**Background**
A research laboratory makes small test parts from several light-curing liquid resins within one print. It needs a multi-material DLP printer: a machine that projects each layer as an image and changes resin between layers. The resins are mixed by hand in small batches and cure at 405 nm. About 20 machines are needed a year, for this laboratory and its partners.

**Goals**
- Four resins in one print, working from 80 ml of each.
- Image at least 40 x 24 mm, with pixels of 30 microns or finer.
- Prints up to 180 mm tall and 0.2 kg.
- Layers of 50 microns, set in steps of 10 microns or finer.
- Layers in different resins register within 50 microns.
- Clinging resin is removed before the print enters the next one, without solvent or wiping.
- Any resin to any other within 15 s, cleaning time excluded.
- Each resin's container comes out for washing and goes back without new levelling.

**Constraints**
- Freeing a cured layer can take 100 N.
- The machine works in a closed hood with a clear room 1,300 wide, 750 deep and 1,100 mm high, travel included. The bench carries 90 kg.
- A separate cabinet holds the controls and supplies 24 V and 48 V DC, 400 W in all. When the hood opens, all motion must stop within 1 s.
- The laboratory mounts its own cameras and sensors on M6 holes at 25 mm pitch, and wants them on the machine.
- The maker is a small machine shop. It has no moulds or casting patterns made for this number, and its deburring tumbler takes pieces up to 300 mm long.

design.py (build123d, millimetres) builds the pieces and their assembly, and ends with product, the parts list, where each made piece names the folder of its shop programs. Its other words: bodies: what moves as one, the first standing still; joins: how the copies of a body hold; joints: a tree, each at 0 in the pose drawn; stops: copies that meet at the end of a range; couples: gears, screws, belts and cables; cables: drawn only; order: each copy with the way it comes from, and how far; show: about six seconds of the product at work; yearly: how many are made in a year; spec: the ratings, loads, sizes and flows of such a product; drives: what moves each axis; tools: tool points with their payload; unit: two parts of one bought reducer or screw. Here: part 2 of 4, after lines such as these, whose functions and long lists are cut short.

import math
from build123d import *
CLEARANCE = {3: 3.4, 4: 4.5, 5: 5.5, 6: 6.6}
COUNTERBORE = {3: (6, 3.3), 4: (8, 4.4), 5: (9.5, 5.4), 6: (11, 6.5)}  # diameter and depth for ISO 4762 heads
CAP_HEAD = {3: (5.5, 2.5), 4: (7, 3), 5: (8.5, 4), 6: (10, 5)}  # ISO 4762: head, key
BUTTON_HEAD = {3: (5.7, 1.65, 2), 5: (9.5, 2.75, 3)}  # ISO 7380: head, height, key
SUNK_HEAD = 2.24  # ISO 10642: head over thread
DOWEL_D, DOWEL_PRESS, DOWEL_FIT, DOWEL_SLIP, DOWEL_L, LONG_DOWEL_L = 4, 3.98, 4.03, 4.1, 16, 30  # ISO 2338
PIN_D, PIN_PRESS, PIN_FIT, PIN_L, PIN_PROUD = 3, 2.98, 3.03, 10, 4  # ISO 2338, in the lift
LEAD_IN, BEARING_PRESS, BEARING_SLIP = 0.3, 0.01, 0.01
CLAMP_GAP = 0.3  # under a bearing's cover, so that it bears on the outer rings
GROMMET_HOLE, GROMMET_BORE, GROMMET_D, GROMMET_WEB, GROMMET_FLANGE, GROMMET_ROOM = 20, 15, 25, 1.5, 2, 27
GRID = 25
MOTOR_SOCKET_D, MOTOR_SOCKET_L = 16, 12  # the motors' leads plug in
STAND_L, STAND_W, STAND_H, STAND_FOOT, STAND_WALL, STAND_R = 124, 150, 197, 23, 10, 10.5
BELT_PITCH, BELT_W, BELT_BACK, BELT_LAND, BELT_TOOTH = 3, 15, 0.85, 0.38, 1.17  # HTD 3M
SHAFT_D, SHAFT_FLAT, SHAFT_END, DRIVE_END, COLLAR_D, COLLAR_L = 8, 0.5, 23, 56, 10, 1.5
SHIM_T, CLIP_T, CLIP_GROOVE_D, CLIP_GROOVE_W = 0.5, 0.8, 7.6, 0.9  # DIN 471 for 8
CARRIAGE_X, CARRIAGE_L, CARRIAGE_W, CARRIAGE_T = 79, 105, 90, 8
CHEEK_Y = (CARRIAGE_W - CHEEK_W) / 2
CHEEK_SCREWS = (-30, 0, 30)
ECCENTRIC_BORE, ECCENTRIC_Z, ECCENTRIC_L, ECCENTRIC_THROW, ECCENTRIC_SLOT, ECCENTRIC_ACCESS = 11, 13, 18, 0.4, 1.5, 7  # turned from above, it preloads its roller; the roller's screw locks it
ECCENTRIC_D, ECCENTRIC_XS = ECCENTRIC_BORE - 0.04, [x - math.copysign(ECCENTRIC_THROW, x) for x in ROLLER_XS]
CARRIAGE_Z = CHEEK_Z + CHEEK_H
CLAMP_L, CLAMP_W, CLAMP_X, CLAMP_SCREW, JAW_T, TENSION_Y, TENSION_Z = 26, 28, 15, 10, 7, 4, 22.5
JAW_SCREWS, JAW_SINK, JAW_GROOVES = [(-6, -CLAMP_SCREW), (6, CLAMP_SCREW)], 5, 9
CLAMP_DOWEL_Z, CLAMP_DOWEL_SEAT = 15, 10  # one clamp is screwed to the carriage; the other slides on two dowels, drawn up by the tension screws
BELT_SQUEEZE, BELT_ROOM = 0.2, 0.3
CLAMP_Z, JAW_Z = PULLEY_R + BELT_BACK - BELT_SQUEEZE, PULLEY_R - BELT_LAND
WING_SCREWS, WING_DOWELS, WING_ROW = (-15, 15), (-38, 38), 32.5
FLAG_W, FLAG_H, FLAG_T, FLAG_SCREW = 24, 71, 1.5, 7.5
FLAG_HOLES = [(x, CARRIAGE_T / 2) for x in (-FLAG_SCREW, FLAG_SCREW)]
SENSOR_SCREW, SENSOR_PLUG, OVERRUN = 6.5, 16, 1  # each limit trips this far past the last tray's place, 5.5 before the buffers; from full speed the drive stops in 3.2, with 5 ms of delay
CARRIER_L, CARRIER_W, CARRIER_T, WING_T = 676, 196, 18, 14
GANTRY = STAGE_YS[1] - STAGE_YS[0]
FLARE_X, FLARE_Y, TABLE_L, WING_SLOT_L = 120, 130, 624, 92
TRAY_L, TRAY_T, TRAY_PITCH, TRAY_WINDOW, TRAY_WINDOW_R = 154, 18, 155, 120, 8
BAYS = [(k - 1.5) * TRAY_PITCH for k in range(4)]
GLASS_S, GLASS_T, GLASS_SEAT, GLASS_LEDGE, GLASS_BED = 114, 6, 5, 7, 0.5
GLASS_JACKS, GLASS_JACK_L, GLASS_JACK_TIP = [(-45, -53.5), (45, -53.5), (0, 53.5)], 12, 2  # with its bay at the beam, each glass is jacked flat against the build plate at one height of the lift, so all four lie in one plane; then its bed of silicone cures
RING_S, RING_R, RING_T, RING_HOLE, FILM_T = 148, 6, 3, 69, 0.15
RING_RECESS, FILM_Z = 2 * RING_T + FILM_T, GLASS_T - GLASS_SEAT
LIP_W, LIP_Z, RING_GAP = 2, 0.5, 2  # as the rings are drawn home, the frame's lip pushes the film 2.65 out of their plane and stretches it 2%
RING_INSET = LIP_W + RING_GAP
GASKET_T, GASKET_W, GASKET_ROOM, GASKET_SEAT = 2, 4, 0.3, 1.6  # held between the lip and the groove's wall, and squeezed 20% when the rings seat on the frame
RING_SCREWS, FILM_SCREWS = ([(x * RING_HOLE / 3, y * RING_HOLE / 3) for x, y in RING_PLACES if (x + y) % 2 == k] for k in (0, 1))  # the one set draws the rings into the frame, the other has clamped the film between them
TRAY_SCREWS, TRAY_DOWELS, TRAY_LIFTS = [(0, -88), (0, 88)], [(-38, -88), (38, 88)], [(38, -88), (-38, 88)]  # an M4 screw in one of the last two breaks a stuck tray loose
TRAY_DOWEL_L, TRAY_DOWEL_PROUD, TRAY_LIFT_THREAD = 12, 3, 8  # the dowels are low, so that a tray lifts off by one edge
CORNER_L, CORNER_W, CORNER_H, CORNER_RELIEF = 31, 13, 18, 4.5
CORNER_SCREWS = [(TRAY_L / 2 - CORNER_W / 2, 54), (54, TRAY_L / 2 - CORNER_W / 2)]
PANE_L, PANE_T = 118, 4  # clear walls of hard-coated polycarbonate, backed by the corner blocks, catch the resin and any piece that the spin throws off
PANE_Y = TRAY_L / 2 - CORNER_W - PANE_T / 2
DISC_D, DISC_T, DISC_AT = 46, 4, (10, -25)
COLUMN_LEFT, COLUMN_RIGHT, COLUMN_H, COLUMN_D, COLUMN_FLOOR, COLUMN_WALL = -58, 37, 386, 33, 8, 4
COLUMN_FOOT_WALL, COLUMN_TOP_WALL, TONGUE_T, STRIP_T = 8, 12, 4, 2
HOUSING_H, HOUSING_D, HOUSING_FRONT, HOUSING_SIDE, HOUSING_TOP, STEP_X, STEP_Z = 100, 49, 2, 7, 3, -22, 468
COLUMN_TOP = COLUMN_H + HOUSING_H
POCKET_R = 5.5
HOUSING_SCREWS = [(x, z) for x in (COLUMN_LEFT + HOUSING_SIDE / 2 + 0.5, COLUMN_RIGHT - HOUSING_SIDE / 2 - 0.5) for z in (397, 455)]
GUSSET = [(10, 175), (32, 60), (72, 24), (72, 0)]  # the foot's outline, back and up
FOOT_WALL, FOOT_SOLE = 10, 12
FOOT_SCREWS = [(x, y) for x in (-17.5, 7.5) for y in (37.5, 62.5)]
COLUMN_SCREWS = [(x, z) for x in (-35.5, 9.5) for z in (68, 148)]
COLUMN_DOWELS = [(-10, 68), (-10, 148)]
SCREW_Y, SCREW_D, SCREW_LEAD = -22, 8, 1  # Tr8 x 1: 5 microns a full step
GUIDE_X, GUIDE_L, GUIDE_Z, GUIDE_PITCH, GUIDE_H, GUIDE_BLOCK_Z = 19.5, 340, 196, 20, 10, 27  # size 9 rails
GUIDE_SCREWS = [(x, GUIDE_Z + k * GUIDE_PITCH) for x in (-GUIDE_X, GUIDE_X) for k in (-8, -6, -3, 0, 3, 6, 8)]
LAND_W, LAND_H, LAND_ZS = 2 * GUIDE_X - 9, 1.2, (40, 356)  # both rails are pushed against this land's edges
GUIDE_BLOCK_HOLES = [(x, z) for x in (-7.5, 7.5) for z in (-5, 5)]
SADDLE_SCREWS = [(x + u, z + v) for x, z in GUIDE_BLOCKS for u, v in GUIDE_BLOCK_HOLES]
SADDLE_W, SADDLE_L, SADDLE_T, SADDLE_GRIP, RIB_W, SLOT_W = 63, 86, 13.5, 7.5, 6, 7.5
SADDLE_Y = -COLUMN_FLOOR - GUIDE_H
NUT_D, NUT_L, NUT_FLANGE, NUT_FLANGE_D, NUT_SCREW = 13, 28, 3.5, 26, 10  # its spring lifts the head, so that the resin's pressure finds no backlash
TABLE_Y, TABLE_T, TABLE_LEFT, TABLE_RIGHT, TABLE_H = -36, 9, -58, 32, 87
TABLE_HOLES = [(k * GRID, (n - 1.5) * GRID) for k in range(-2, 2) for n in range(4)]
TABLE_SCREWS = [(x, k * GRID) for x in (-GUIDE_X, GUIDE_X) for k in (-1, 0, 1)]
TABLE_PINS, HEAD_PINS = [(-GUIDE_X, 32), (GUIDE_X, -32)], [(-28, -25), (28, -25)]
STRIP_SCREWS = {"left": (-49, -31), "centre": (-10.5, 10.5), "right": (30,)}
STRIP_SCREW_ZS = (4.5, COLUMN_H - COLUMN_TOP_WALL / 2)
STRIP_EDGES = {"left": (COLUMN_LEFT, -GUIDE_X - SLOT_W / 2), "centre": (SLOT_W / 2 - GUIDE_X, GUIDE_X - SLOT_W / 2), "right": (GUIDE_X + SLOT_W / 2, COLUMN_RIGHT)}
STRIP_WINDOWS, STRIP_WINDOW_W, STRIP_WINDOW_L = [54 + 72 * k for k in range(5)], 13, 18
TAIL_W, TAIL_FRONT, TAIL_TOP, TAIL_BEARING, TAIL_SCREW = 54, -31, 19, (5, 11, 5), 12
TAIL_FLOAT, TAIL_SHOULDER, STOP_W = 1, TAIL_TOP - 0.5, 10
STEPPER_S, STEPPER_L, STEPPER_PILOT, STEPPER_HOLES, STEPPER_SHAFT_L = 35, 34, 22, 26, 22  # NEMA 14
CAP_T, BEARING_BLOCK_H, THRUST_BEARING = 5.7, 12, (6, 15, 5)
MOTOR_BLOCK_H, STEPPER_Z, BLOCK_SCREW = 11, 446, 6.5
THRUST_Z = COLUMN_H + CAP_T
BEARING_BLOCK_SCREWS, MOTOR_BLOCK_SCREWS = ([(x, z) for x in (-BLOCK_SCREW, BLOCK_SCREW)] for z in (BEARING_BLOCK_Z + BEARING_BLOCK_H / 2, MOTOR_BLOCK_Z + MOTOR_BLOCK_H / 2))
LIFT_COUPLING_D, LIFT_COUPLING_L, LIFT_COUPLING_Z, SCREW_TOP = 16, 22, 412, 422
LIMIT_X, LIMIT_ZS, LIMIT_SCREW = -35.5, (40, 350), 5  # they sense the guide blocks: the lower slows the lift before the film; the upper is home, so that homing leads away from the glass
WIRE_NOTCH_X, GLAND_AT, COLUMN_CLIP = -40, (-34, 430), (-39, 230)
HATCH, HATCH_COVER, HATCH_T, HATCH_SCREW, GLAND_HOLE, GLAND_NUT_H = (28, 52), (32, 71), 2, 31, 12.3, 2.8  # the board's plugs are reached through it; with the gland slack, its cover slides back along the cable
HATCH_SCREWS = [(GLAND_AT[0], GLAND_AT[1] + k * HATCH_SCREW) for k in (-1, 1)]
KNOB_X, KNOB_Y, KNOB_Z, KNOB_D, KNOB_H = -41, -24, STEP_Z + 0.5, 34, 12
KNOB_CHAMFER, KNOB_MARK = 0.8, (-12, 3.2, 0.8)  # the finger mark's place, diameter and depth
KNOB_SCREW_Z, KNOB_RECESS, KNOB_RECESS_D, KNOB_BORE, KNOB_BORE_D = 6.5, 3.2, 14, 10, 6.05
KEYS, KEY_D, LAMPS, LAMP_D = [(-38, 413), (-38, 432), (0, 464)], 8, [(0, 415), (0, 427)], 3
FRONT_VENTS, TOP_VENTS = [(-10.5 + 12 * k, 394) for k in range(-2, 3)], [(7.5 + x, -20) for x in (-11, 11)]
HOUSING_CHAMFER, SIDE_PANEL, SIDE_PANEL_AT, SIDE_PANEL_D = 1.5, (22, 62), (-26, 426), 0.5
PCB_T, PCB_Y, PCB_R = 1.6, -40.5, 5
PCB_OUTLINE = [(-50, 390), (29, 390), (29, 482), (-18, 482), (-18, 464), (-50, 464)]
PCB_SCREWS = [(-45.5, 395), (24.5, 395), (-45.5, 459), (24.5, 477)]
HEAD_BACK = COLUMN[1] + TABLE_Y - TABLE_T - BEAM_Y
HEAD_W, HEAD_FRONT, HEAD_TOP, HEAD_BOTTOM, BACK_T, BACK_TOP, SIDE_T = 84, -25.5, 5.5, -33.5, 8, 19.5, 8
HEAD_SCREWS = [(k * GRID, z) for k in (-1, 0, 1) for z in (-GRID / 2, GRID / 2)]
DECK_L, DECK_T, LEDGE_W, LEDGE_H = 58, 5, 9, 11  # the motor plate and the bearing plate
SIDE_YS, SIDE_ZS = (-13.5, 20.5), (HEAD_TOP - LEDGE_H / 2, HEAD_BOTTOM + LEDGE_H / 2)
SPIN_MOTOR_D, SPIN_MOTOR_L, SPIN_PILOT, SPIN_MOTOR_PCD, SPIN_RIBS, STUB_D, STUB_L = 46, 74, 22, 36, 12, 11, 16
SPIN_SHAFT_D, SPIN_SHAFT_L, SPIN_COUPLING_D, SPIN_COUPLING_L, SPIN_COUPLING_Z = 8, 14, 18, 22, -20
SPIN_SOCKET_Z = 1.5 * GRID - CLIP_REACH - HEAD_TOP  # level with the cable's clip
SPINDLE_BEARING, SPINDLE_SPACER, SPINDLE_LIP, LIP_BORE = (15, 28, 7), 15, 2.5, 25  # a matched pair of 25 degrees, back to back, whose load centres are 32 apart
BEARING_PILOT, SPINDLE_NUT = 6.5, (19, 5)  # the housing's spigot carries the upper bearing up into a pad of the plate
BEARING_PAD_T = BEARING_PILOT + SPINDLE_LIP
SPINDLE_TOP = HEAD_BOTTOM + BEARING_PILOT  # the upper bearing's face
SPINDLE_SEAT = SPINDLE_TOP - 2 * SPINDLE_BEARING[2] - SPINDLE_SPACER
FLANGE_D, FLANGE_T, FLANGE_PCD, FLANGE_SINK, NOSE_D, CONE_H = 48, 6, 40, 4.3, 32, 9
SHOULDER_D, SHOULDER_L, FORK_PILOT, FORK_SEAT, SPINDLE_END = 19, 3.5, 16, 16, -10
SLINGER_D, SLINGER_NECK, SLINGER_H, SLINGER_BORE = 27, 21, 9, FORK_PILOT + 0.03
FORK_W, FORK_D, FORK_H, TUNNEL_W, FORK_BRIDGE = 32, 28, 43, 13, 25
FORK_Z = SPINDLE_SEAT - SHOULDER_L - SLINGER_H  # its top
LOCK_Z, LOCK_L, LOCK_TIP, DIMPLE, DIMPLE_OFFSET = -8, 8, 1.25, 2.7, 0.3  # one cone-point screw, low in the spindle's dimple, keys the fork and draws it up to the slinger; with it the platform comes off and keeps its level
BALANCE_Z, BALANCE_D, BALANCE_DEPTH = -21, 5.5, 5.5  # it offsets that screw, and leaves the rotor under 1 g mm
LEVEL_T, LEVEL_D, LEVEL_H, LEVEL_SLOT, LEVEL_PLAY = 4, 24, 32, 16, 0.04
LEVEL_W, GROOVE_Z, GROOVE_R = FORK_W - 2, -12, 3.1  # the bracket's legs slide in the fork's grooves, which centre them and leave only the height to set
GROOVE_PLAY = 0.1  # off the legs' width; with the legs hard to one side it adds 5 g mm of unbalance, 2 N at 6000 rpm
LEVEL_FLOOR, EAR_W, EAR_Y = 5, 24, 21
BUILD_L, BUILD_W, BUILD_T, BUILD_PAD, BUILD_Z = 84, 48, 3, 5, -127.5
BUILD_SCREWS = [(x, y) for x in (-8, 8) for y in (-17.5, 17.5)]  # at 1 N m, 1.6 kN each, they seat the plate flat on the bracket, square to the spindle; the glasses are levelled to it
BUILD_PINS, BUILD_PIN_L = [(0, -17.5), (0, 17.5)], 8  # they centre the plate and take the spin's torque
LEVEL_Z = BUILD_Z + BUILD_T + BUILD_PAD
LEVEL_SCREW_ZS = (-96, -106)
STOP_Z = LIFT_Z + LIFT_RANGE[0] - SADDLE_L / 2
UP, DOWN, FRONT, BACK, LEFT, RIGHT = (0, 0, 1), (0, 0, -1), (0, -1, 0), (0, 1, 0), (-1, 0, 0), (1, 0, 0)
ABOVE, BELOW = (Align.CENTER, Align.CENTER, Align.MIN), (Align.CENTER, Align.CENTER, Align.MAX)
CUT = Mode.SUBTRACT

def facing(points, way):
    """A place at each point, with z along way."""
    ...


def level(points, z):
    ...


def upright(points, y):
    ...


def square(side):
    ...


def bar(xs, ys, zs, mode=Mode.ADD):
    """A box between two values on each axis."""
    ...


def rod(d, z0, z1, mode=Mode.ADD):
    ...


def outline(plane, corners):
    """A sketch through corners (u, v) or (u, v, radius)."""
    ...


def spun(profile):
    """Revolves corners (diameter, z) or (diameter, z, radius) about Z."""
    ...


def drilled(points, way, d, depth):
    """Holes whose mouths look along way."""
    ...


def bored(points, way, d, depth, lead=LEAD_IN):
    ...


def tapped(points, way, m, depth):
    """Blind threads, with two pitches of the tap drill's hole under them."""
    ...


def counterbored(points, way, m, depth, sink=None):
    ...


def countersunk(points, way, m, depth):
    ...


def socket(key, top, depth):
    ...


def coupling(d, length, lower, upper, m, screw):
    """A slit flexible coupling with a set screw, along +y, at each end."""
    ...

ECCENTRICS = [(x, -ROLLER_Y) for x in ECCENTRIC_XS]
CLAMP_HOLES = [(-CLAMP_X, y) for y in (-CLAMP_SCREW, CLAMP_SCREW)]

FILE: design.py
def make_carriage_plate():
    """The front one; turned half round, it is the rear one."""
    with BuildPart() as plate:
        Box(CARRIAGE_L, CARRIAGE_W, CARRIAGE_T, align=ABOVE)
        chamfer(plate.edges().filter_by(Axis.Z), 1)
        counterbored([(x, y, CARRIAGE_T) for x in CHEEK_SCREWS for y in (-CHEEK_Y, CHEEK_Y)], UP, 5, CARRIAGE_T)
        counterbored(level(CLAMP_HOLES, CARRIAGE_T), UP, 3, CARRIAGE_T)
        drilled(level(ECCENTRICS, CARRIAGE_T), UP, ECCENTRIC_ACCESS, CARRIAGE_T)
        drilled([(x, -WING_ROW, CARRIAGE_T) for x in WING_SCREWS], UP, 5, CARRIAGE_T)
        bored([(x, 0, CARRIAGE_T) for x in WING_DOWELS], UP, DOWEL_PRESS, CARRIAGE_T)
        tapped(upright(FLAG_HOLES, CARRIAGE_W / 2), BACK, 3, 6)
    return plate.part


def make_belt_clamp():
    with BuildPart() as clamp:
        bar((-CLAMP_L / 2, CLAMP_L / 2), (-CLAMP_W / 2, CLAMP_W / 2), (JAW_Z, CARRIAGE_Z))
        bar((-CLAMP_L, CLAMP_L), (-BELT_W / 2 - BELT_ROOM, BELT_W / 2 + BELT_ROOM), (JAW_Z, CLAMP_Z), CUT)  # the jaw seats on the feet beside the belt
        counterbored(level(JAW_SCREWS, CARRIAGE_Z), UP, 3, CARRIAGE_Z, JAW_SINK)
        tapped([(0, y, CARRIAGE_Z) for y in (-CLAMP_SCREW, CLAMP_SCREW)], UP, 3, 8.5)
        counterbored([(CLAMP_L / 2, TENSION_Y, TENSION_Z)], RIGHT, 3, CLAMP_L)
        tapped([(-CLAMP_L / 2, -TENSION_Y, TENSION_Z)], LEFT, 3, 13)
        bored([(-CLAMP_L / 2, TENSION_Y, CLAMP_DOWEL_Z)], LEFT, DOWEL_PRESS, CLAMP_L)
        bored([(-CLAMP_L / 2, -TENSION_Y, CLAMP_DOWEL_Z)], LEFT, DOWEL_FIT, CLAMP_L)
    return clamp.part


def make_belt_jaw():
    with BuildPart() as jaw:
        Box(CLAMP_L, CLAMP_W, JAW_T, align=BELOW)
        with GridLocations(BELT_PITCH, 1, JAW_GROOVES, 1):
            Box(2, CLAMP_W, BELT_TOOTH + 0.1, align=BELOW, mode=CUT)
        drilled(level(JAW_SCREWS, 0), UP, 3, JAW_T)
    return jaw.part


def make_flag():
    with BuildPart() as flag:
        with BuildSketch():
            with Locations((0, CARRIAGE_T - 0.2)):
                RectangleRounded(FLAG_W, FLAG_H, 1.5, align=(Align.CENTER, Align.MAX))
            with Locations(*FLAG_HOLES):
                Circle(CLEARANCE[3] / 2, mode=CUT)
        extrude(amount=FLAG_T)
    return flag.part


def make_slot_sensor():
    with BuildPart() as sensor:
        Box(20, 13.4, 3, align=ABOVE)
        Box(6.5, 13.4, 22, align=ABOVE)
        bar((-4, 4), (-2.5, 2.5), (13, 22), CUT)
        bar((10, SENSOR_PLUG), (-4, 4), (0, 4))  # its socket
        drilled([(-SENSOR_SCREW, 0, 3), (SENSOR_SCREW, 0, 3)], UP, CLEARANCE[3], 3)
    return sensor.part


# ================================================================ carrier and trays
def make_carrier():
    x, y, wing, tip = CARRIER_L / 2, CARRIER_W / 2, CARRIAGE_L / 2, (GANTRY + CARRIAGE_W) / 2
    half = [(x, -y, 2), (x, y, 2), (FLARE_X, y, 11), (wing, FLARE_Y, 11), (wing, tip, 2), (-wing, tip, 2), (-wing, FLARE_Y, 11), (-FLARE_X, y, 11)]
    row, bays = GANTRY / 2 + WING_ROW, [(bay, 0) for bay in BAYS]
    with BuildPart() as carrier:
        extrude(outline(Plane.XY, half + [(-u, -v, r) for u, v, r in half]), amount=WING_T, dir=UP)
        bar((-TABLE_L / 2, TABLE_L / 2), (-y, y), (WING_T, CARRIER_T))
        with BuildSketch(Plane.XY.offset(CARRIER_T)):
            with Locations(*bays):
                RectangleRounded(GLASS_S + 0.4, GLASS_S + 0.4, POCKET_R)
        extrude(amount=-GLASS_SEAT - GLASS_BED, mode=CUT)
        with BuildSketch():
            with Locations(*bays):
                RectangleRounded(GLASS_S - 2 * GLASS_LEDGE, GLASS_S - 2 * GLASS_LEDGE, TRAY_WINDOW_R)
        extrude(amount=CARRIER_T, mode=CUT)
        with BuildSketch(Plane.XY.offset(WING_T)):  # the wings' screws lie in these slots
            with Locations((0, -row), (0, row)):
                SlotOverall(WING_SLOT_L, 10.5)
        extrude(amount=-COUNTERBORE[5][1], mode=CUT)
        drilled([(u, -row, WING_T) for u in WING_SCREWS], UP, CLEARANCE[5], WING_T)
        drilled([(u, row, WING_T) for u in WING_SCREWS], UP, CLEARANCE[5] + 0.7, WING_T)  # the rear stage finds its own line
        drilled([(u, v, WING_T) for u in ECCENTRIC_XS for v in (-row, row)], UP, ECCENTRIC_ACCESS, WING_T)
        bored([(u, -GANTRY / 2, 0) for u in WING_DOWELS], DOWN, DOWEL_SLIP, 10)
        drilled([(bay + u, v, 0) for bay in BAYS for u, v in GLASS_JACKS], DOWN, 3, CARRIER_T - GLASS_SEAT)
        drilled([(bay + u, v, CARRIER_T) for bay in BAYS for u, v in TRAY_SCREWS], UP, 4, CARRIER_T)
        bored([(bay + u, v, CARRIER_T) for bay in BAYS for u, v in TRAY_DOWELS], UP, DOWEL_PRESS, CARRIER_T)
    return carrier.part


def quarters(points):
    return [p for x, y in points for p in ((x, y), (-y, x), (-x, -y), (y, -x))]


def round_window(by, mode=Mode.ADD):
    RectangleRounded(TRAY_WINDOW + 2 * by, TRAY_WINDOW + 2 * by, TRAY_WINDOW_R + by, mode=mode)


def make_tray_frame():
    with BuildPart() as frame:
        with BuildSketch():
            RectangleRounded(TRAY_L, CARRIER_W, 1.5)
            round_window(0, CUT)
        extrude(amount=TRAY_T)
        with BuildSketch():  # room for rings and film, round the lip
            RectangleRounded(RING_S + 0.4, RING_S + 0.4, RING_R)
            round_window(LIP_W, CUT)
        extrude(amount=RING_RECESS, mode=CUT)
        with BuildSketch():  # the gasket's groove, inside the screws
            round_window(LIP_W + GASKET_W + 2 * GASKET_ROOM)
            round_window(LIP_W, CUT)
        extrude(amount=RING_RECESS + GASKET_SEAT, mode=CUT)
        with BuildSketch():  # the lip stands back, so that the film clears the bench; its edges are broken
            round_window(LIP_W)
        extrude(amount=LIP_Z, mode=CUT)
        tapped(level(RING_SCREWS, RING_RECESS), DOWN, 3, 7.5)
        drilled(level(FILM_SCREWS, RING_RECESS), DOWN, CLEARANCE[3], 1)  # clears the film screws' tips
        tapped(level(quarters(CORNER_SCREWS), TRAY_T), UP, 3, 6.5)
        counterbored(level(TRAY_SCREWS, TRAY_T), UP, 4, TRAY_T)
        bored(level(TRAY_DOWELS, 0), DOWN, DOWEL_SLIP, TRAY_T)
        drilled(level(TRAY_LIFTS, TRAY_T), UP, CLEARANCE[4], TRAY_T - TRAY_LIFT_THREAD)
        drilled(level(TRAY_LIFTS, 0), DOWN, 4, TRAY_LIFT_THREAD)  # M4, through
    return frame.part


def make_corner_block():
    """The back right one, about the tray's middle."""
    out = TRAY_L / 2
    inner, tip = out - CORNER_W, out - CORNER_L
    with BuildPart() as block:
        extrude(outline(Plane.XY, [(out, out, 2), (tip, out, 2), (tip, inner, 1), (inner, inner), (inner, tip, 1), (out, tip, 2)]), amount=CORNER_H, dir=UP)
        drilled([(inner - 1, inner - 1, CORNER_H)], UP, 2 * CORNER_RELIEF, CORNER_H)
        counterbored(level(CORNER_SCREWS, CORNER_H), UP, 3, CORNER_H)
    return block.part


def make_splash_pane():
    """The back one, about the tray's middle."""
    with BuildPart() as pane:
        with Locations((0, PANE_Y, 0)):
            Box(PANE_L, PANE_T, CORNER_H, align=ABOVE)
    return pane.part


def ring_plan(holes, window=True):
    with BuildSketch() as plan:
        RectangleRounded(RING_S, RING_S, RING_R)
        if window:
            round_window(RING_INSET, CUT)
        with Locations(*holes):
            Circle(CLEARANCE[3] / 2, mode=CUT)
    return plan.sketch


def make_upper_ring():
    with BuildPart() as ring:
        extrude(ring_plan(RING_SCREWS), amount=RING_T)
        drilled(level(FILM_SCREWS, 0), DOWN, 3, RING_T)  # M3, through
    return ring.part


def make_lower_ring():
    with BuildPart() as ring:
        extrude(ring_plan(RING_SCREWS + FILM_SCREWS), amount=RING_T)
        countersunk(level(RING_SCREWS + FILM_SCREWS, 0), DOWN, 3, RING_T)
    return ring.part


def make_gasket():
    with BuildPart() as gasket:
        with BuildSketch():
            round_window(LIP_W + GASKET_ROOM + GASKET_W)
            round_window(LIP_W + GASKET_ROOM, CUT)
        extrude(amount=GASKET_T)
    return gasket.part


def under_film(rise):
    """All that lies under the film's lower face, raised by rise."""
    def section(by, z):
        with BuildSketch(Plane.XY.offset(z + rise)) as sketch:
            round_window(by)
        return sketch.sketch

    lip = LIP_Z - FILM_T
    rings, outer, inner, glass = section(RING_INSET, RING_T), section(LIP_W, lip), section(0, lip), section((GLASS_S - TRAY_WINDOW) / 2, FILM_Z)
    with BuildPart() as form:
        extrude(ring_plan(RING_SCREWS + FILM_SCREWS, window=False), amount=RING_T + rise)
        loft([outer, rings], ruled=True, mode=CUT)
        loft([inner, glass], ruled=True)
    return form.part


def make_film():
    """As fitted: from the rings down round the frame's lip, and up onto the glass."""
    upper, lower = under_film(FILM_T), under_film(0)
    with BuildPart() as film:
        add(upper)
        add(lower, mode=CUT)
    return film.part


def make_glass():
    with BuildPart() as glass:
        with BuildSketch():
            RectangleRounded(GLASS_S, GLASS_S, TRAY_WINDOW_R)
        extrude(amount=GLASS_T)
        chamfer(glass.edges().group_by(Axis.Z)[-1], 0.5)
    return glass.part


def make_glass_jack():
    with BuildPart() as jack:
        shank(3, GLASS_JACK_L - 1)
        rod(GLASS_JACK_TIP, -GLASS_JACK_L, 1 - GLASS_JACK_L)
        socket(1.5, 0, 2)
    return jack.part


def make_test_disc():
    """A sample print, lying in the left tray."""
    with BuildPart() as disc:
        rod(DISC_D, 0, DISC_T)
        fillet(disc.edges().group_by(Axis.Z)[-1], DISC_T - 1)
    return disc.part


# ================================================================ lift
def make_column_foot():
    with BuildPart() as foot:
        top, knee, toe, heel = GUSSET
        extrude(outline(Plane.YZ.offset(COLUMN_LEFT), [(0, 0), (0, top[1]), top, (*knee, 20), toe, heel]), amount=COLUMN_RIGHT - COLUMN_LEFT, dir=RIGHT)
        left, right = COLUMN_LEFT + FOOT_WALL, COLUMN_RIGHT - FOOT_WALL
        extrude(outline(Plane.XZ.offset(-FOOT_WALL), [(left, FOOT_SOLE, STAND_R), (right, FOOT_SOLE, STAND_R), (right, top[1]), (left, top[1])]), amount=toe[0], dir=BACK, mode=CUT)
        drilled(level(FOOT_SCREWS, 0), DOWN, CLEARANCE[6], FOOT_SOLE)
        drilled(upright(COLUMN_SCREWS, 0), FRONT, CLEARANCE[5], FOOT_WALL)
        bored(upright(COLUMN_DOWELS, 0), FRONT, DOWEL_PRESS, FOOT_WALL)
    return foot.part


def housing_outline(low, corner=None):
    step = (STEP_X, STEP_Z, corner) if corner else (STEP_X, STEP_Z)
    return [(COLUMN_LEFT, low), (COLUMN_RIGHT, low), (COLUMN_RIGHT, COLUMN_TOP, 2), (STEP_X, COLUMN_TOP, 2), step, (COLUMN_LEFT, STEP_Z, 2)]


LIMIT_HOLES = [(LIMIT_X, z + k * LIMIT_SCREW) for z in LIMIT_ZS for k in (-1, 1)]
TAIL_HOLES = [(x, (COLUMN_FOOT_WALL + TAIL_TOP) / 2) for x in (-TAIL_SCREW, TAIL_SCREW)]


def strip_holes(which):
    return [(x, z) for x in STRIP_SCREWS[which] for z in STRIP_SCREW_ZS]


def make_column_base():
    left, right, top = COLUMN_LEFT + COLUMN_WALL, COLUMN_RIGHT - COLUMN_WALL, COLUMN_H - COLUMN_TOP_WALL
    with BuildPart() as base:
        extrude(outline(Plane.XZ, housing_outline(0, POCKET_R)), amount=TONGUE_T, dir=FRONT)
        bar((COLUMN_LEFT, COLUMN_RIGHT), (-COLUMN_D, 0), (0, COLUMN_H))
        room = [(left, COLUMN_FOOT_WALL, POCKET_R), (right, COLUMN_FOOT_WALL, POCKET_R), (right, top, POCKET_R), (left, top, POCKET_R)]
        extrude(outline(Plane.XZ.offset(COLUMN_FLOOR), room), amount=COLUMN_D, dir=FRONT, mode=CUT)
        bar((-LAND_W / 2, LAND_W / 2), (-COLUMN_FLOOR - LAND_H, -COLUMN_FLOOR), LAND_ZS)
        bar((-5.5, 5.5), (-COLUMN_D, SCREW_Y + 6), (top, COLUMN_H), CUT)  # the screw's way
        bar((WIRE_NOTCH_X - 3.5, WIRE_NOTCH_X + 3.5), (-COLUMN_D, SCREW_Y + 6), (top, COLUMN_H), CUT)  # the sensors' leads
        drilled(upright(GUIDE_SCREWS + LIMIT_HOLES + TAIL_HOLES, 0), BACK, 3, COLUMN_FLOOR)
        drilled(upright(COLUMN_SCREWS + [COLUMN_CLIP], 0), BACK, 5, COLUMN_FLOOR + LAND_H)
        bored(upright(COLUMN_DOWELS, 0), BACK, DOWEL_FIT, COLUMN_FLOOR + LAND_H)
        tapped(upright([p for which in STRIP_SCREWS for p in strip_holes(which)], -COLUMN_D), FRONT, 3, 7.5)
        countersunk(upright(HOUSING_SCREWS + BEARING_BLOCK_SCREWS + MOTOR_BLOCK_SCREWS, 0), BACK, 3, TONGUE_T)
        with BuildSketch(Plane.XZ):
            with Locations(GLAND_AT):
                RectangleRounded(*HATCH, POCKET_R)
        extrude(amount=TONGUE_T, mode=CUT)
        drilled(upright(HATCH_SCREWS, 0), BACK, 3, TONGUE_T)
    return base.part


def make_hatch_cover():
    with BuildPart() as cover:
        with BuildSketch():
            RectangleRounded(*HATCH_COVER, 3)
            Circle(GLAND_HOLE / 2, mode=CUT)
            with Locations((0, -HATCH_SCREW), (0, HATCH_SCREW)):
                Circle(CLEARANCE[3] / 2, mode=CUT)
        extrude(amount=HATCH_T)
    return cover.part

def strip(which):
    """A cover strip, lying flat: y runs up the column."""
    left, right = STRIP_EDGES[which]
    with BuildPart() as part:
        with BuildSketch():
            with Locations((left, 0)):
                Rectangle(right - left, COLUMN_H, align=Align.MIN)
            if which == "centre":
                with Locations(*[(0, z) for z in STRIP_WINDOWS]):
                    SlotOverall(STRIP_WINDOW_L, STRIP_WINDOW_W, rotation=90, mode=CUT)
        extrude(amount=STRIP_T)
        drilled(level(strip_holes(which), STRIP_T), UP, CLEARANCE[3], STRIP_T)
    return part.part


def make_left_strip():
    return strip("left")


def make_centre_strip():
    return strip("centre")


def make_right_strip():
    return strip("right")


def guide_section(play):
    w, waist, h = 4.5 + play, 3.7 + play, 6.5 + play
    half = [(w, 0), (w, -2.9), (waist, -3.8), (waist, -4.4), (w, -5.2), (w, -h)]
    return outline(Plane.XY, half + [(-x, y) for x, y in half[::-1]])


def make_guide_rail():
    with BuildPart() as rail:
        extrude(guide_section(0), amount=GUIDE_L / 2, both=True)
        holes = [(0, -6.5, k * GUIDE_PITCH) for k in range(-8, 9)]
        drilled(holes, FRONT, 3.5, 6.5)
        drilled(holes, FRONT, 6, 3.5)
    return rail.part


def make_guide_block():
    with BuildPart() as block:
        bar((-10, 10), (-GUIDE_H, -2), (-9.45, 9.45))
        bar((-9.7, 9.7), (0.4 - GUIDE_H, -2), (-14.45, 14.45))  # end caps and wipers
        extrude(guide_section(0.05), amount=15, both=True, mode=CUT)
        drilled(upright(GUIDE_BLOCK_HOLES, -GUIDE_H), FRONT, 3, 3)
    return block.part


def make_saddle():
    front, zs = SADDLE_Y - SADDLE_T, (-SADDLE_L / 2, SADDLE_L / 2)
    with BuildPart() as saddle:
        bar((-SADDLE_W / 2, SADDLE_W / 2), (front, SADDLE_Y), zs)
        bar((-8.5, 8.5), (SADDLE_Y, SCREW_Y + 8), zs)
        for x in (-GUIDE_X, GUIDE_X):
            bar((x - RIB_W / 2, x + RIB_W / 2), (TABLE_Y, front), zs)
        bored([(0, SCREW_Y, zs[1])], UP, NUT_D + 0.25, SADDLE_L)  # the nut finds the screw's line before it is tightened
        tapped([(x, SCREW_Y, zs[1]) for x in (-NUT_SCREW, NUT_SCREW)], UP, 3, 5.5)
        counterbored(upright(SADDLE_SCREWS, front), FRONT, 3, SADDLE_T, SADDLE_T - SADDLE_GRIP)
        tapped(upright(TABLE_SCREWS, TABLE_Y), FRONT, 3, 8)
        bored(upright(TABLE_PINS, TABLE_Y), FRONT, PIN_PRESS, PIN_L - PIN_PROUD + 1)
    return saddle.part


def make_lift_table():
    with BuildPart() as table:
        bar((TABLE_LEFT, TABLE_RIGHT), (-TABLE_T, 0), (-TABLE_H / 2, TABLE_H / 2))
        chamfer(table.edges().filter_by(Axis.Y), 1)
        drilled(upright(TABLE_HOLES, -TABLE_T), FRONT, 5, TABLE_T)
        counterbored(upright(TABLE_SCREWS, -TABLE_T), FRONT, 3, TABLE_T)
        drilled([(0, -TABLE_T, GRID)], FRONT, 10, TABLE_T)  # for greasing
        bored(upright(TABLE_PINS, 0), BACK, PIN_FIT, PIN_PROUD + 1)
        bored(upright(HEAD_PINS, -TABLE_T), FRONT, PIN_FIT, PIN_PROUD + 1)
    return table.part


def make_lead_screw():
    end, nut = TAIL_SHOULDER - TAIL_BEARING[2] - 1, THRUST_Z + 2 * THRUST_BEARING[2] + 8
    with BuildPart() as screw:
        spun([(0, end), (4.4, end), (5, end + LEAD_IN), (5, TAIL_SHOULDER), (6.5, TAIL_SHOULDER), (SCREW_D, TAIL_TOP + 2), (SCREW_D, THRUST_Z), (6, THRUST_Z), (6, nut), (5, nut), (5, SCREW_TOP - LEAD_IN), (4.4, SCREW_TOP), (0, SCREW_TOP)])
        bar((-3, 3), (-2, -3), (LIFT_COUPLING_Z + 1, SCREW_TOP), CUT)
    return screw.part


def make_lead_nut():
    with BuildPart() as nut:
        rod(NUT_FLANGE_D, 0, NUT_FLANGE)
        Box(NUT_FLANGE_D, NUT_D + 1, 2 * NUT_FLANGE, mode=Mode.INTERSECT)
        rod(NUT_D, -4, 0)  # the flange nut's pilot
        rod(NUT_D - 0.6, 4 - NUT_L, -4)  # the spring, over the two halves' claws
        rod(NUT_D - 0.2, -NUT_L, 4 - NUT_L)  # the following nut
        Cylinder(SCREW_D / 2 + 0.05, 3 * NUT_L, mode=CUT)
        drilled([(x, 0, NUT_FLANGE) for x in (-NUT_SCREW, NUT_SCREW)], UP, 3.5, NUT_FLANGE)
    return nut.part


def make_tail_block():
    with BuildPart() as block:
        bar((-TAIL_W / 2, TAIL_W / 2), (TAIL_FRONT, -COLUMN_FLOOR), (COLUMN_FOOT_WALL, TAIL_TOP))
        for x in (-1, 1):  # the saddle's lower stop
            bar((x * TAIL_W / 2, x * (TAIL_W / 2 - STOP_W)), (TAIL_FRONT, -COLUMN_FLOOR), (TAIL_TOP, STOP_Z))
        bored([(0, SCREW_Y, TAIL_TOP)], UP, TAIL_BEARING[1] + BEARING_SLIP, TAIL_TOP - TAIL_SHOULDER + TAIL_BEARING[2] + TAIL_FLOAT)  # the bearing floats
        drilled([(0, SCREW_Y, TAIL_TOP)], UP, TAIL_BEARING[1] - 2, TAIL_TOP - COLUMN_FOOT_WALL)
        counterbored(upright(TAIL_HOLES, TAIL_FRONT), FRONT, 3, COLUMN_D, 4)
    return block.part


def make_bearing_cap():
    with BuildPart() as cap:
        Box(STEPPER_S, STEPPER_S, CAP_T, align=ABOVE)
        chamfer(cap.edges().filter_by(Axis.Z), 1)
        drilled([(0, 0, 0)], DOWN, THRUST_BEARING[1] - 2, CAP_T)
        counterbored(level(square(STEPPER_HOLES), 0), DOWN, 3, CAP_T)
    return cap.part


def tongue_block(height):
    """A block about the screw, with two threads toward the column's tongue."""
    half, back = STEPPER_S / 2, -SCREW_Y - TONGUE_T
    bar((-half, half), (-half, back), (0, height))
    tapped([(x, back, height / 2) for x in (-BLOCK_SCREW, BLOCK_SCREW)], BACK, 3, 6.9)


def make_bearing_block():
    with BuildPart() as block:
        tongue_block(BEARING_BLOCK_H)
        bored([(0, 0, 0)], DOWN, THRUST_BEARING[1], 2 * THRUST_BEARING[2] - CLAMP_GAP)
        drilled([(0, 0, 0)], DOWN, THRUST_BEARING[1] - 2, BEARING_BLOCK_H)
        drilled(level(square(STEPPER_HOLES), 0), DOWN, 3, BEARING_BLOCK_H)
    return block.part


def make_motor_block():
    with BuildPart() as block:
        tongue_block(MOTOR_BLOCK_H)
        bored([(0, 0, MOTOR_BLOCK_H)], UP, STEPPER_PILOT + 0.1, 2.5)
        drilled([(0, 0, 0)], DOWN, LIFT_COUPLING_D + 2, MOTOR_BLOCK_H)
        drilled(level(square(STEPPER_HOLES), MOTOR_BLOCK_H), UP, CLEARANCE[3], MOTOR_BLOCK_H)
    return block.part


def make_stepper():
    with BuildPart() as motor:
        Box(STEPPER_S, STEPPER_S, STEPPER_L, align=ABOVE)
        chamfer(motor.edges().filter_by(Axis.Z), 4)
        rod(STEPPER_PILOT, -2, 0)
        drilled(level(square(STEPPER_HOLES), 0), DOWN, 3, 4)
        rod(5.1, -2, STEPPER_L - 2, CUT)
        rod(20.4, 7, STEPPER_L - 8, CUT)
    return motor.part


def make_stepper_rotor():
    with BuildPart() as rotor:
        rod(5, -STEPPER_SHAFT_L, STEPPER_L - 2.1)
        chamfer(rotor.edges().group_by(Axis.Z)[0], 0.3)
        rod(20, 7.1, STEPPER_L - 8.1)
        bar((-3, 3), (-2, -3), (-STEPPER_SHAFT_L, -7), CUT)
    return rotor.part


def make_lift_coupling():
    return coupling(LIFT_COUPLING_D, LIFT_COUPLING_L, 5, 5, 3, 4)


def make_limit_sensor():
    with BuildPart() as sensor:
        bar((-4, 4.5), (-8, 0), (-10, 10))
        drilled([(0, -8, z) for z in (-LIMIT_SCREW, LIMIT_SCREW)], FRONT, CLEARANCE[3], 8)
    return sensor.part


def make_housing():
    left, right, top, step, r = COLUMN_LEFT + HOUSING_SIDE, COLUMN_RIGHT - HOUSING_SIDE, COLUMN_TOP - HOUSING_TOP, STEP_Z - HOUSING_TOP, POCKET_R
    wall, ledge, low = STEP_X + 2.5, PCB_Y - PCB_T, COLUMN_H + HOUSING_TOP
    upper = [(right, top, r), (wall, top, r), (wall, step), (left, step, r)]
    with BuildPart() as housing:
        extrude(outline(Plane.XZ.offset(TONGUE_T), housing_outline(COLUMN_H)), amount=HOUSING_D - TONGUE_T, dir=FRONT)
        chamfer(housing.faces().sort_by(Axis.Y)[0].edges(), HOUSING_CHAMFER)
        extrude(outline(Plane.XZ, [(left, COLUMN_H), (right, COLUMN_H), *upper]), amount=-PCB_Y - 0.5, dir=FRONT, mode=CUT)
        extrude(outline(Plane.XZ, [(left, low, r), (right, low, r), *upper]), amount=-ledge, dir=FRONT, mode=CUT)  # the board's seat
        pocket = [(-40, low, r), (19, low, r), (19, 401), (right, 401, r), (right, 471, r), (19, 471), (19, top, r), (wall, top, r), (wall, step), (-40, step, r), (-40, 453), (left, 453, r), (left, 401, r), (-40, 401)]
        extrude(outline(Plane.XZ, pocket), amount=HOUSING_D - HOUSING_FRONT, dir=FRONT, mode=CUT)  # room for the board's parts
        with BuildSketch(Plane.YZ.offset(COLUMN_LEFT)):
            with Locations(SIDE_PANEL_AT):
                RectangleRounded(*SIDE_PANEL, POCKET_R)
        extrude(amount=SIDE_PANEL_D, mode=CUT)
        tapped(upright(PCB_SCREWS, ledge), BACK, 3, 4.2)
        tapped(upright(HOUSING_SCREWS, -TONGUE_T), BACK, 3, 7.5)
        drilled(upright(KEYS, -HOUSING_D), FRONT, KEY_D + 0.8, HOUSING_FRONT)
        drilled(upright(LAMPS, -HOUSING_D), FRONT, LAMP_D, HOUSING_FRONT)
        drilled([(KNOB_X, KNOB_Y, STEP_Z)], UP, 7.3, HOUSING_TOP)
        drilled(upright(FRONT_VENTS, -HOUSING_D), FRONT, 2.6, HOUSING_FRONT)
        drilled(level(TOP_VENTS, COLUMN_TOP), UP, 5.2, HOUSING_TOP)
    return housing.part


def make_lift_board():
    with BuildPart() as pcb:
        extrude(outline(Plane.XY, [(x, z - COLUMN_H, 1 if (x, z) == PCB_OUTLINE[4] else PCB_R) for x, z in PCB_OUTLINE]), amount=PCB_T, dir=UP)
        drilled([(x, z - COLUMN_H, PCB_T) for x, z in PCB_SCREWS], UP, 3.2, PCB_T)
    return pcb.part


def make_key():
    with BuildPart() as key:
        Box(6, 6, 3.5, align=ABOVE)
        rod(3.5, 3.5, 4.5)
        rod(KEY_D, 4.5, HOUSING_D + PCB_Y - PCB_T + 1)
        fillet(key.edges().group_by(Axis.Z)[-1], 0.6)
    return key.part


def make_light_pipe():
    with BuildPart() as pipe:
        rod(LAMP_D + 0.07, -5, 0)
        rod(LAMP_D + 1, 0, 0.6)
    return pipe.part


def make_potentiometer():
    with BuildPart() as body:
        Box(9.5, 11, 7, align=BELOW)
        rod(7, 0, 6.5)
        rod(6.05, -2, 6.5, CUT)
    return body.part


def make_potentiometer_shaft():
    with BuildPart() as shaft:
        rod(6, -1.95, 13.5)
        bar((-3, 3), (2.5, 3), (7, 13.5), CUT)
    return shaft.part


def make_knob():
    with BuildPart() as knob:
        rod(KNOB_D, 0, KNOB_H)
        chamfer(knob.edges().filter_by(GeomType.CIRCLE), KNOB_CHAMFER)
        rod(KNOB_RECESS_D, 0, KNOB_RECESS, CUT)
        rod(KNOB_BORE_D, 0, KNOB_BORE, CUT)
        drilled([(0, KNOB_D / 2, KNOB_SCREW_Z)], BACK, 3, KNOB_D / 2)
        drilled([(0, KNOB_D / 2, KNOB_SCREW_Z)], BACK, CLEARANCE[3], 6)
        drilled([(KNOB_MARK[0], 0, KNOB_H)], UP, *KNOB_MARK[1:])
    return knob.part


# ================================================================ head
SIDE_X = (HEAD_W - SIDE_T) / 2
SIDE_HOLES = [(y, z) for y in SIDE_YS for z in SIDE_ZS]
SIDE_END_HOLES = [(x, z) for x in (-SIDE_X, SIDE_X) for z in SIDE_ZS]


def make_head_back():
    half, inner = HEAD_W / 2, HEAD_W / 2 - SIDE_T
    with BuildPart() as back:
        side = [(half, HEAD_BOTTOM), (half, HEAD_TOP), (inner, HEAD_TOP, 2.6), (inner, BACK_TOP, 6)]
        extrude(outline(Plane.XZ, side + [(-c[0], *c[1:]) for c in side[::-1]]), amount=BACK_T, dir=FRONT)
        counterbored(upright(HEAD_SCREWS, -BACK_T), FRONT, 5, BACK_T)
        counterbored(upright(SIDE_END_HOLES, 0), BACK, 3, BACK_T)
        bored(upright(HEAD_PINS, 0), BACK, PIN_PRESS, BACK_T)
    return back.part


def make_head_side():
    """The right one, about its middle height; upside down, it is the left one."""
    middle, end = (HEAD_TOP + HEAD_BOTTOM) / 2, HEAD_BACK - BACK_T
    with BuildPart() as side:
        bar((-SIDE_T / 2, SIDE_T / 2), (HEAD_FRONT, end), (HEAD_BOTTOM - middle, HEAD_TOP - middle))
        countersunk([(SIDE_T / 2, y, z - middle) for y, z in SIDE_HOLES], RIGHT, 3, SIDE_T)
        tapped([(0, end, z - middle) for z in SIDE_ZS], BACK, 3, 9)
        tapped([(0, HEAD_FRONT, z - middle) for z in SIDE_ZS], FRONT, 3, 6)
    return side.part


def head_deck(way):
    """A plate between the head's sides, from z = 0 up (way 1) or down, with a ledge at each side for their screws."""
    half, ys = HEAD_W / 2 - SIDE_T, (HEAD_FRONT, HEAD_FRONT + DECK_L)
    bar((-half, half), ys, (0, way * DECK_T))
    for x, side in ((-1, LEFT), (1, RIGHT)):
        bar((x * half, x * (half - LEDGE_W)), ys, (0, way * LEDGE_H))
        tapped([(x * half, y, way * LEDGE_H / 2) for y in SIDE_YS], side, 3, 6.9)


SPIN_MOTOR_HOLES, FLANGE_HOLES = square(SPIN_MOTOR_PCD / math.sqrt(2)), square(FLANGE_PCD / math.sqrt(2))


def make_motor_plate():
    with BuildPart() as plate:
        head_deck(-1)
        bored([(0, 0, 0)], UP, SPIN_PILOT + 0.03, DECK_T)
        drilled(level(SPIN_MOTOR_HOLES, 0), UP, CLEARANCE[3], DECK_T)
    return plate.part


def make_bearing_plate():
    with BuildPart() as plate:
        head_deck(1)
        half = HEAD_W / 2 - SIDE_T - LEDGE_W
        bar((-half, half), (HEAD_FRONT, HEAD_FRONT + DECK_L), (DECK_T, BEARING_PAD_T))
        with BuildSketch(Plane.XY.offset(DECK_T)):  # the pad stands back from the front edge
            with Locations((0, HEAD_FRONT)):
                SlotOverall(2 * half, 2 * POCKET_R)
        extrude(amount=BEARING_PAD_T, mode=CUT)
        bored([(0, 0, 0)], DOWN, NOSE_D, BEARING_PILOT)
        drilled([(0, 0, 0)], DOWN, LIP_BORE, BEARING_PAD_T)
        counterbored(level(FLANGE_HOLES, BEARING_PAD_T), UP, 3, BEARING_PAD_T, FLANGE_SINK)
    return plate.part


def make_spin_motor():
    with BuildPart() as motor:
        with BuildSketch():
            Circle(SPIN_MOTOR_D / 2)
            with PolarLocations(SPIN_MOTOR_D / 2 + 1, SPIN_RIBS, start_angle=15):
                Circle(2.6, mode=CUT)
        extrude(amount=SPIN_MOTOR_L)
        rod(SPIN_MOTOR_D + 1, 0, 5)
        rod(SPIN_PILOT, -2, 0)
        with Locations(*facing([(0, 0, SPIN_SOCKET_Z)], BACK)):
            Cylinder(MOTOR_SOCKET_D / 2, SPIN_MOTOR_D / 2 + MOTOR_SOCKET_L, align=ABOVE)
        rod(SPIN_MOTOR_D - 8, SPIN_MOTOR_L - 1, SPIN_MOTOR_L, CUT)
        drilled(level(SPIN_MOTOR_HOLES, 0), DOWN, 3, 6)
        drilled(level(SPIN_MOTOR_HOLES, SPIN_MOTOR_L), UP, 6, 3)
        with Locations(*level(SPIN_MOTOR_HOLES, SPIN_MOTOR_L - 3)):  # the heads of its tie screws
            Cylinder(CAP_HEAD[3][0] / 2, 3, align=ABOVE)
        with BuildSketch(Plane.XY.offset(SPIN_MOTOR_L)):
            with Locations(*SPIN_MOTOR_HOLES):
                RegularPolygon(CAP_HEAD[3][1] / 2, 6, major_radius=False)
        extrude(amount=-1.5, mode=CUT)
        rod(SPIN_SHAFT_D + 0.1, -2, SPIN_MOTOR_L, CUT)
        rod(21, 10, 58, CUT)
    return motor.part


def make_spin_rotor():
    with BuildPart() as rotor:
        rod(SPIN_SHAFT_D, -SPIN_SHAFT_L, SPIN_MOTOR_L)
        rod(20, 10.1, 57.9)
        rod(STUB_D, SPIN_MOTOR_L, SPIN_MOTOR_L + STUB_L)
        chamfer(rotor.edges().group_by(Axis.Z)[0] + rotor.edges().group_by(Axis.Z)[-1], 0.5)
        bar((-4, 4), (SPIN_SHAFT_D / 2 - SHAFT_FLAT, SPIN_SHAFT_D), (-SPIN_SHAFT_L, -5), CUT)
    return rotor.part


def make_spin_coupling():
    return coupling(SPIN_COUPLING_D, SPIN_COUPLING_L, SPIN_SHAFT_D, SPIN_SHAFT_D, 4, 4.5)


NOSE_L = HEAD_BOTTOM - CLAMP_GAP - SPINDLE_SEAT + SPINDLE_LIP
SPIGOT_D, SPIGOT_L = NOSE_D - 0.02, BEARING_PILOT - 0.5
HOUSING_SPIGOT = [(SPIGOT_D - 0.6, SPIGOT_L), (SPIGOT_D, SPIGOT_L - LEAD_IN), (SPIGOT_D, 0), (FLANGE_D - 0.6, 0), (FLANGE_D, -0.3)]
HOUSING_NOSE = [(FLANGE_D, -FLANGE_T), (NOSE_D, -FLANGE_T - CONE_H), (NOSE_D, SPINDLE_LIP - NOSE_L), (SLINGER_D + 1, -NOSE_L)]
HOUSING_INSIDE = [(SPINDLE_BEARING[1] + 1, SPIGOT_L), (SPINDLE_BEARING[1], SPIGOT_L - 0.5), (SPINDLE_BEARING[1], SPINDLE_LIP - NOSE_L), (LIP_BORE, SPINDLE_LIP - NOSE_L), (LIP_BORE, -NOSE_L)]


def make_spindle_housing():
    with BuildPart() as housing:
        spun(HOUSING_SPIGOT + HOUSING_NOSE + HOUSING_INSIDE[::-1])
        tapped(level(FLANGE_HOLES, 0), UP, 3, 6)
    return housing.part


OUTER_SPACER, INNER_SPACER = (SPINDLE_BEARING[1] - 4, SPINDLE_BEARING[1] - 0.1), (SPINDLE_BEARING[0] + 0.1, SHOULDER_D)  # bore and outside


def make_outer_spacer():
    return make_washer(*OUTER_SPACER, SPINDLE_SPACER)


def make_inner_spacer():  # as long as the outer one: the nut pulls up hard, and the pair has its own preload
    return make_washer(*INNER_SPACER, SPINDLE_SPACER)


SHOULDER_Z, PILOT_END, THREAD_END = SPINDLE_SEAT - SHOULDER_L, FORK_Z - FORK_SEAT, SPIN_COUPLING_Z - 1
DIMPLE_Z = FORK_Z + LOCK_Z + DIMPLE_OFFSET
SPINDLE_PITCH, SPINDLE_RELIEF_D, SPINDLE_RELIEF = 1, 13.6, (SPINDLE_TOP + 0.5, SPINDLE_TOP - 1.1)
TIP_D, JOURNAL_D, PILOT_D = SPIN_SHAFT_D - 0.01, SPINDLE_BEARING[0], FORK_PILOT - 0.01  # ground
UNDERCUT, UNDERCUT_W, UNDERCUT_R = 1, 1.1, 0.45


def undercut(d, shoulder, way):
    """Corners from a ground seat, through the wheel's groove, to its shoulder; the groove is rounded, since unbalance bends the shaft most there."""
    edge = shoulder + way * UNDERCUT_W
    return [(d, edge), (d - UNDERCUT, edge, UNDERCUT_R), (d - UNDERCUT, shoulder, UNDERCUT_R)]


SPINDLE_UPPER = [(TIP_D - 1, SPINDLE_END), (TIP_D, SPINDLE_END - 0.5), *undercut(TIP_D, THREAD_END, 1), (JOURNAL_D - 1.4, THREAD_END), (JOURNAL_D, THREAD_END - 0.7),
                 (JOURNAL_D, SPINDLE_RELIEF[0]), (SPINDLE_RELIEF_D, SPINDLE_RELIEF[0]), (SPINDLE_RELIEF_D, SPINDLE_RELIEF[1]), (JOURNAL_D, SPINDLE_RELIEF[1]),
                 *undercut(JOURNAL_D, SPINDLE_SEAT, 1), (SHOULDER_D, SPINDLE_SEAT)]
SPINDLE_LOWER = [(PILOT_D - 1, PILOT_END), (PILOT_D, PILOT_END + 0.5), *undercut(PILOT_D, SHOULDER_Z, -1), (SHOULDER_D, SHOULDER_Z)]


def make_spindle():
    with BuildPart() as spindle:
        spun([(0, SPINDLE_END), *SPINDLE_UPPER, *SPINDLE_LOWER[::-1], (0, PILOT_END)])
        bar((-4, 4), (SPIN_SHAFT_D / 2 - SHAFT_FLAT, SPIN_SHAFT_D), (SPIN_COUPLING_Z + 1.5, SPINDLE_END - 2), CUT)
        with Locations(*facing([(0, -PILOT_D / 2, DIMPLE_Z)], FRONT)):
            Cone(0, DIMPLE, DIMPLE, align=BELOW, mode=CUT)
    return spindle.part


SLINGER_OUTSIDE = [(SLINGER_NECK - 0.6, 0), (SLINGER_NECK, 0.3), (SLINGER_NECK, 4.5), (SLINGER_D, SLINGER_H - 1), (SLINGER_D, SLINGER_H)]


def make_slinger():
    with BuildPart() as slinger:
        spun([(SLINGER_BORE, 0), *SLINGER_OUTSIDE, (SLINGER_BORE, SLINGER_H)])
    return slinger.part


def make_fork():
    with BuildPart() as fork:
        Box(FORK_W, FORK_D, FORK_H, align=BELOW)
        chamfer(fork.edges().filter_by(Axis.Z), 0.5)
        bar((-TUNNEL_W / 2, TUNNEL_W / 2), (-FORK_D, FORK_D), (-FORK_H, -FORK_BRIDGE), CUT)
        bored([(0, 0, 0)], UP, FORK_PILOT, FORK_SEAT + 1)
        drilled([(0, 0, 0)], UP, CLEARANCE[3], FORK_BRIDGE)  # the seat's vent
        drilled([(0, FORK_D / 2, LOCK_Z)], BACK, 5, FORK_D / 2)
        drilled([(0, FORK_D / 2, BALANCE_Z)], BACK, BALANCE_D, BALANCE_DEPTH)
        for x, side in ((-1, LEFT), (1, RIGHT)):
            with BuildSketch(Plane.YZ.offset(x * LEVEL_W / 2)):
                with Locations((0, GROOVE_Z)):
                    RectangleRounded(LEVEL_D, FORK_H, GROOVE_R, align=(Align.CENTER, Align.MAX))
            extrude(amount=x * FORK_W, mode=CUT)
            drilled([(x * LEVEL_W / 2, 0, z - FORK_Z) for z in LEVEL_SCREW_ZS], side, 3, (LEVEL_W - TUNNEL_W) / 2)
    return fork.part


def make_fork_set_screw():
    """ISO 4027 M5, with a cone point."""
    with BuildPart() as screw:
        spun([(0, 0), (5, 0), (5, (5 - LOCK_TIP) / 2 - LOCK_L), (LOCK_TIP, -LOCK_L), (0, -LOCK_L)])
        socket(2.5, 0, 3)
    return screw.part


def make_levelling_bracket():
    half, leg, gap = LEVEL_W / 2 + LEVEL_T, (LEVEL_D - GROOVE_PLAY) / 2, (LEVEL_W + LEVEL_PLAY) / 2
    side = [(EAR_W / 2, -EAR_Y), (half, -leg), (half, leg), (EAR_W / 2, EAR_Y)]
    with BuildPart() as bracket:
        extrude(outline(Plane.XY, side + [(-x, -y) for x, y in side]), amount=LEVEL_FLOOR, dir=UP)
        for x in (-1, 1):
            bar((x * gap, x * half), (-leg, leg), (LEVEL_FLOOR, LEVEL_H))
        with BuildSketch(Plane.YZ):
            with Locations((0, sum(LEVEL_SCREW_ZS) / 2 - LEVEL_Z)):
                SlotCenterToCenter(LEVEL_SLOT, CLEARANCE[3] + 0.2, rotation=90)
        extrude(amount=half, both=True, mode=CUT)
        drilled(level(BUILD_SCREWS, LEVEL_FLOOR), UP, CLEARANCE[3], LEVEL_FLOOR)
        bored(level(BUILD_PINS, 0), DOWN, PIN_PRESS, LEVEL_FLOOR)
    return bracket.part


def make_build_plate():
    with BuildPart() as plate:
        with BuildSketch():
            RectangleRounded(BUILD_L, BUILD_W, 1.5)
        extrude(amount=BUILD_T)
        with BuildSketch():
            RectangleRounded(LEVEL_W + 2 * LEVEL_T + 2, 2 * EAR_Y + 2, 1.5)
        extrude(amount=BUILD_T + BUILD_PAD)
        tapped(level(BUILD_SCREWS, BUILD_T + BUILD_PAD), UP, 3, 5.8)
        bored(level(BUILD_PINS, BUILD_T + BUILD_PAD), UP, PIN_FIT, BUILD_PAD)
    return plate.part


# ================================================================ standard parts
def shank(m, length, top=0):
    spun([(0, top), (m, top), (m, 0.12 * m - length), (0.76 * m, -length), (0, -length)])


def make_cap_screw(m, length):
    head, key = CAP_HEAD[m]
    with BuildPart() as screw:
        shank(m, length)
        spun([(0, 0), (head, 0), (head, 0.9 * m), (head - 0.17 * m, m), (0, m)])
        socket(key, m, 0.55 * m)
    return screw.part


def make_button_screw(m, length):
    head, height, key = BUTTON_HEAD[m]
    with BuildPart() as screw:
        shank(m, length)
        with BuildSketch(Plane.XZ):
            with BuildLine():
                Polyline((0.2 * head, height), (0, height), (0, 0), (head / 2, 0), (head / 2, 0.15 * height))
                RadiusArc((head / 2, 0.15 * height), (0.2 * head, height), -0.55 * head)
            make_face()
        revolve(axis=Axis.Z)
        socket(key, height, 0.6 * height)
    return screw.part


def make_sunk_screw(m, length):
    cone = (SUNK_HEAD - 1) * m / 2
    with BuildPart() as screw:
        shank(m, length, -cone)
        spun([(0, 0), (SUNK_HEAD * m, 0), (m, -cone), (0, -cone)])
        socket(2 * m / 3, 0, 0.7 * cone)
    return screw.part


def make_set_screw(m, length):
    with BuildPart() as screw:
        shank(m, length)
        socket(m / 2, 0, 0.39 * length)
    return screw.part


def make_nut(m, flats, height):
    with BuildPart() as nut:
        edge = min(0.08 * flats, height / 5)
        spun([(m, 0), (flats, 0), (1.16 * flats, edge), (1.16 * flats, height - edge), (flats, height), (m, height)])
        with BuildSketch():
            RegularPolygon(flats / 2, 6, major_radius=False)
        extrude(amount=height, mode=Mode.INTERSECT)
    return nut.part


def make_lock_nut():
    """ISO 7040 M6."""
    nut = make_nut(6, 10, 5.2)
    with BuildPart() as locked:
        add(nut)
        spun([(6, 5.2), (9.4, 5.2), (9.4, 6.3), (8, 7), (6, 7)])
    return locked.part


def make_washer(bore, d, t):
    with BuildPart() as washer:
        spun([(bore, 0), (d, 0), (d, t), (bore, t)])
    return washer.part


def make_dowel(d, length):
    with BuildPart() as dowel:
        rod(d, 0, length)
        chamfer(dowel.edges().filter_by(GeomType.CIRCLE), d / 10)
    return dowel.part


def make_inner_ring(bore, d, w):
    return make_washer(bore, bore + 0.32 * (d - bore), w)


def make_outer_ring(bore, d, w, flange=0):
    """With its balls and shields."""
    gap, race = bore + 0.32 * (d - bore) + 0.4, d - 0.28 * (d - bore)
    rim = [(d, w - flange), (d + 2 * flange, w - flange), (d + 2 * flange, w)] if flange else [(d, w - 0.2), (d - 0.4, w)]
    with BuildPart() as ring:
        spun([(gap, 0.2), (race, 0.2), (race, 0), (d - 0.4, 0), (d, 0.2), *rim, (race, w), (race, w - 0.2), (gap, w - 0.2)])
    return ring.part


def make_circlip():
    inner = CLIP_GROOVE_D / 2
    with BuildPart() as clip:
        with BuildSketch():
            with Locations((0, 0.3)):
                Circle(inner + 1.2)
            with Locations((0, -0.6 * inner)):
                Rectangle(6.6, inner + 3.2, align=(Align.CENTER, Align.MAX))
            Circle(inner + 3.2, mode=Mode.INTERSECT)
            Circle(inner, mode=CUT)
            Rectangle(1.8, 3 * inner, align=(Align.CENTER, Align.MAX), mode=CUT)
            with Locations((-2.1, -5.4), (2.1, -5.4)):
                Circle(0.6, mode=CUT)
        extrude(amount=CLIP_T)
    return clip.part


def make_rubber_pad(d, h):
    with BuildPart() as pad:
        Cone(0.42 * d, d / 2, h, align=BELOW)
    return pad.part


def make_insert():
    with BuildPart() as insert:
        spun([(3, 0), (4, 0), (4, -4), (3, -4)])
    return insert.part


def make_gland():
    with BuildPart() as gland:
        spun([(0, -8), (12, -8), (12, 5.5), (16.7, 5.5), (16.7, 16), (15.9, 17.1), (12, 22), (0, 22)])
        with BuildSketch():
            RegularPolygon(7.5, 6, major_radius=False)
        extrude(amount=3.5)
        rod(6.5, -8, 22, CUT)
    return gland.part


def make_grommet():
    with BuildPart() as grommet:
        rod(GROMMET_D, 0, GROMMET_FLANGE)
        rod(GROMMET_D, -GROMMET_WEB - GROMMET_FLANGE, -GROMMET_WEB)
        fillet(grommet.edges().filter_by(GeomType.CIRCLE), 0.4 * GROMMET_FLANGE)
        rod(GROMMET_HOLE, -GROMMET_WEB, 0)
        rod(GROMMET_BORE, -GROMMET_WEB - GROMMET_FLANGE, GROMMET_FLANGE, CUT)
        fillet(grommet.edges().filter_by(GeomType.CIRCLE).filter_by(lambda edge: edge.radius < GROMMET_HOLE / 2 - 1), 0.2 * GROMMET_FLANGE)
    return grommet.part
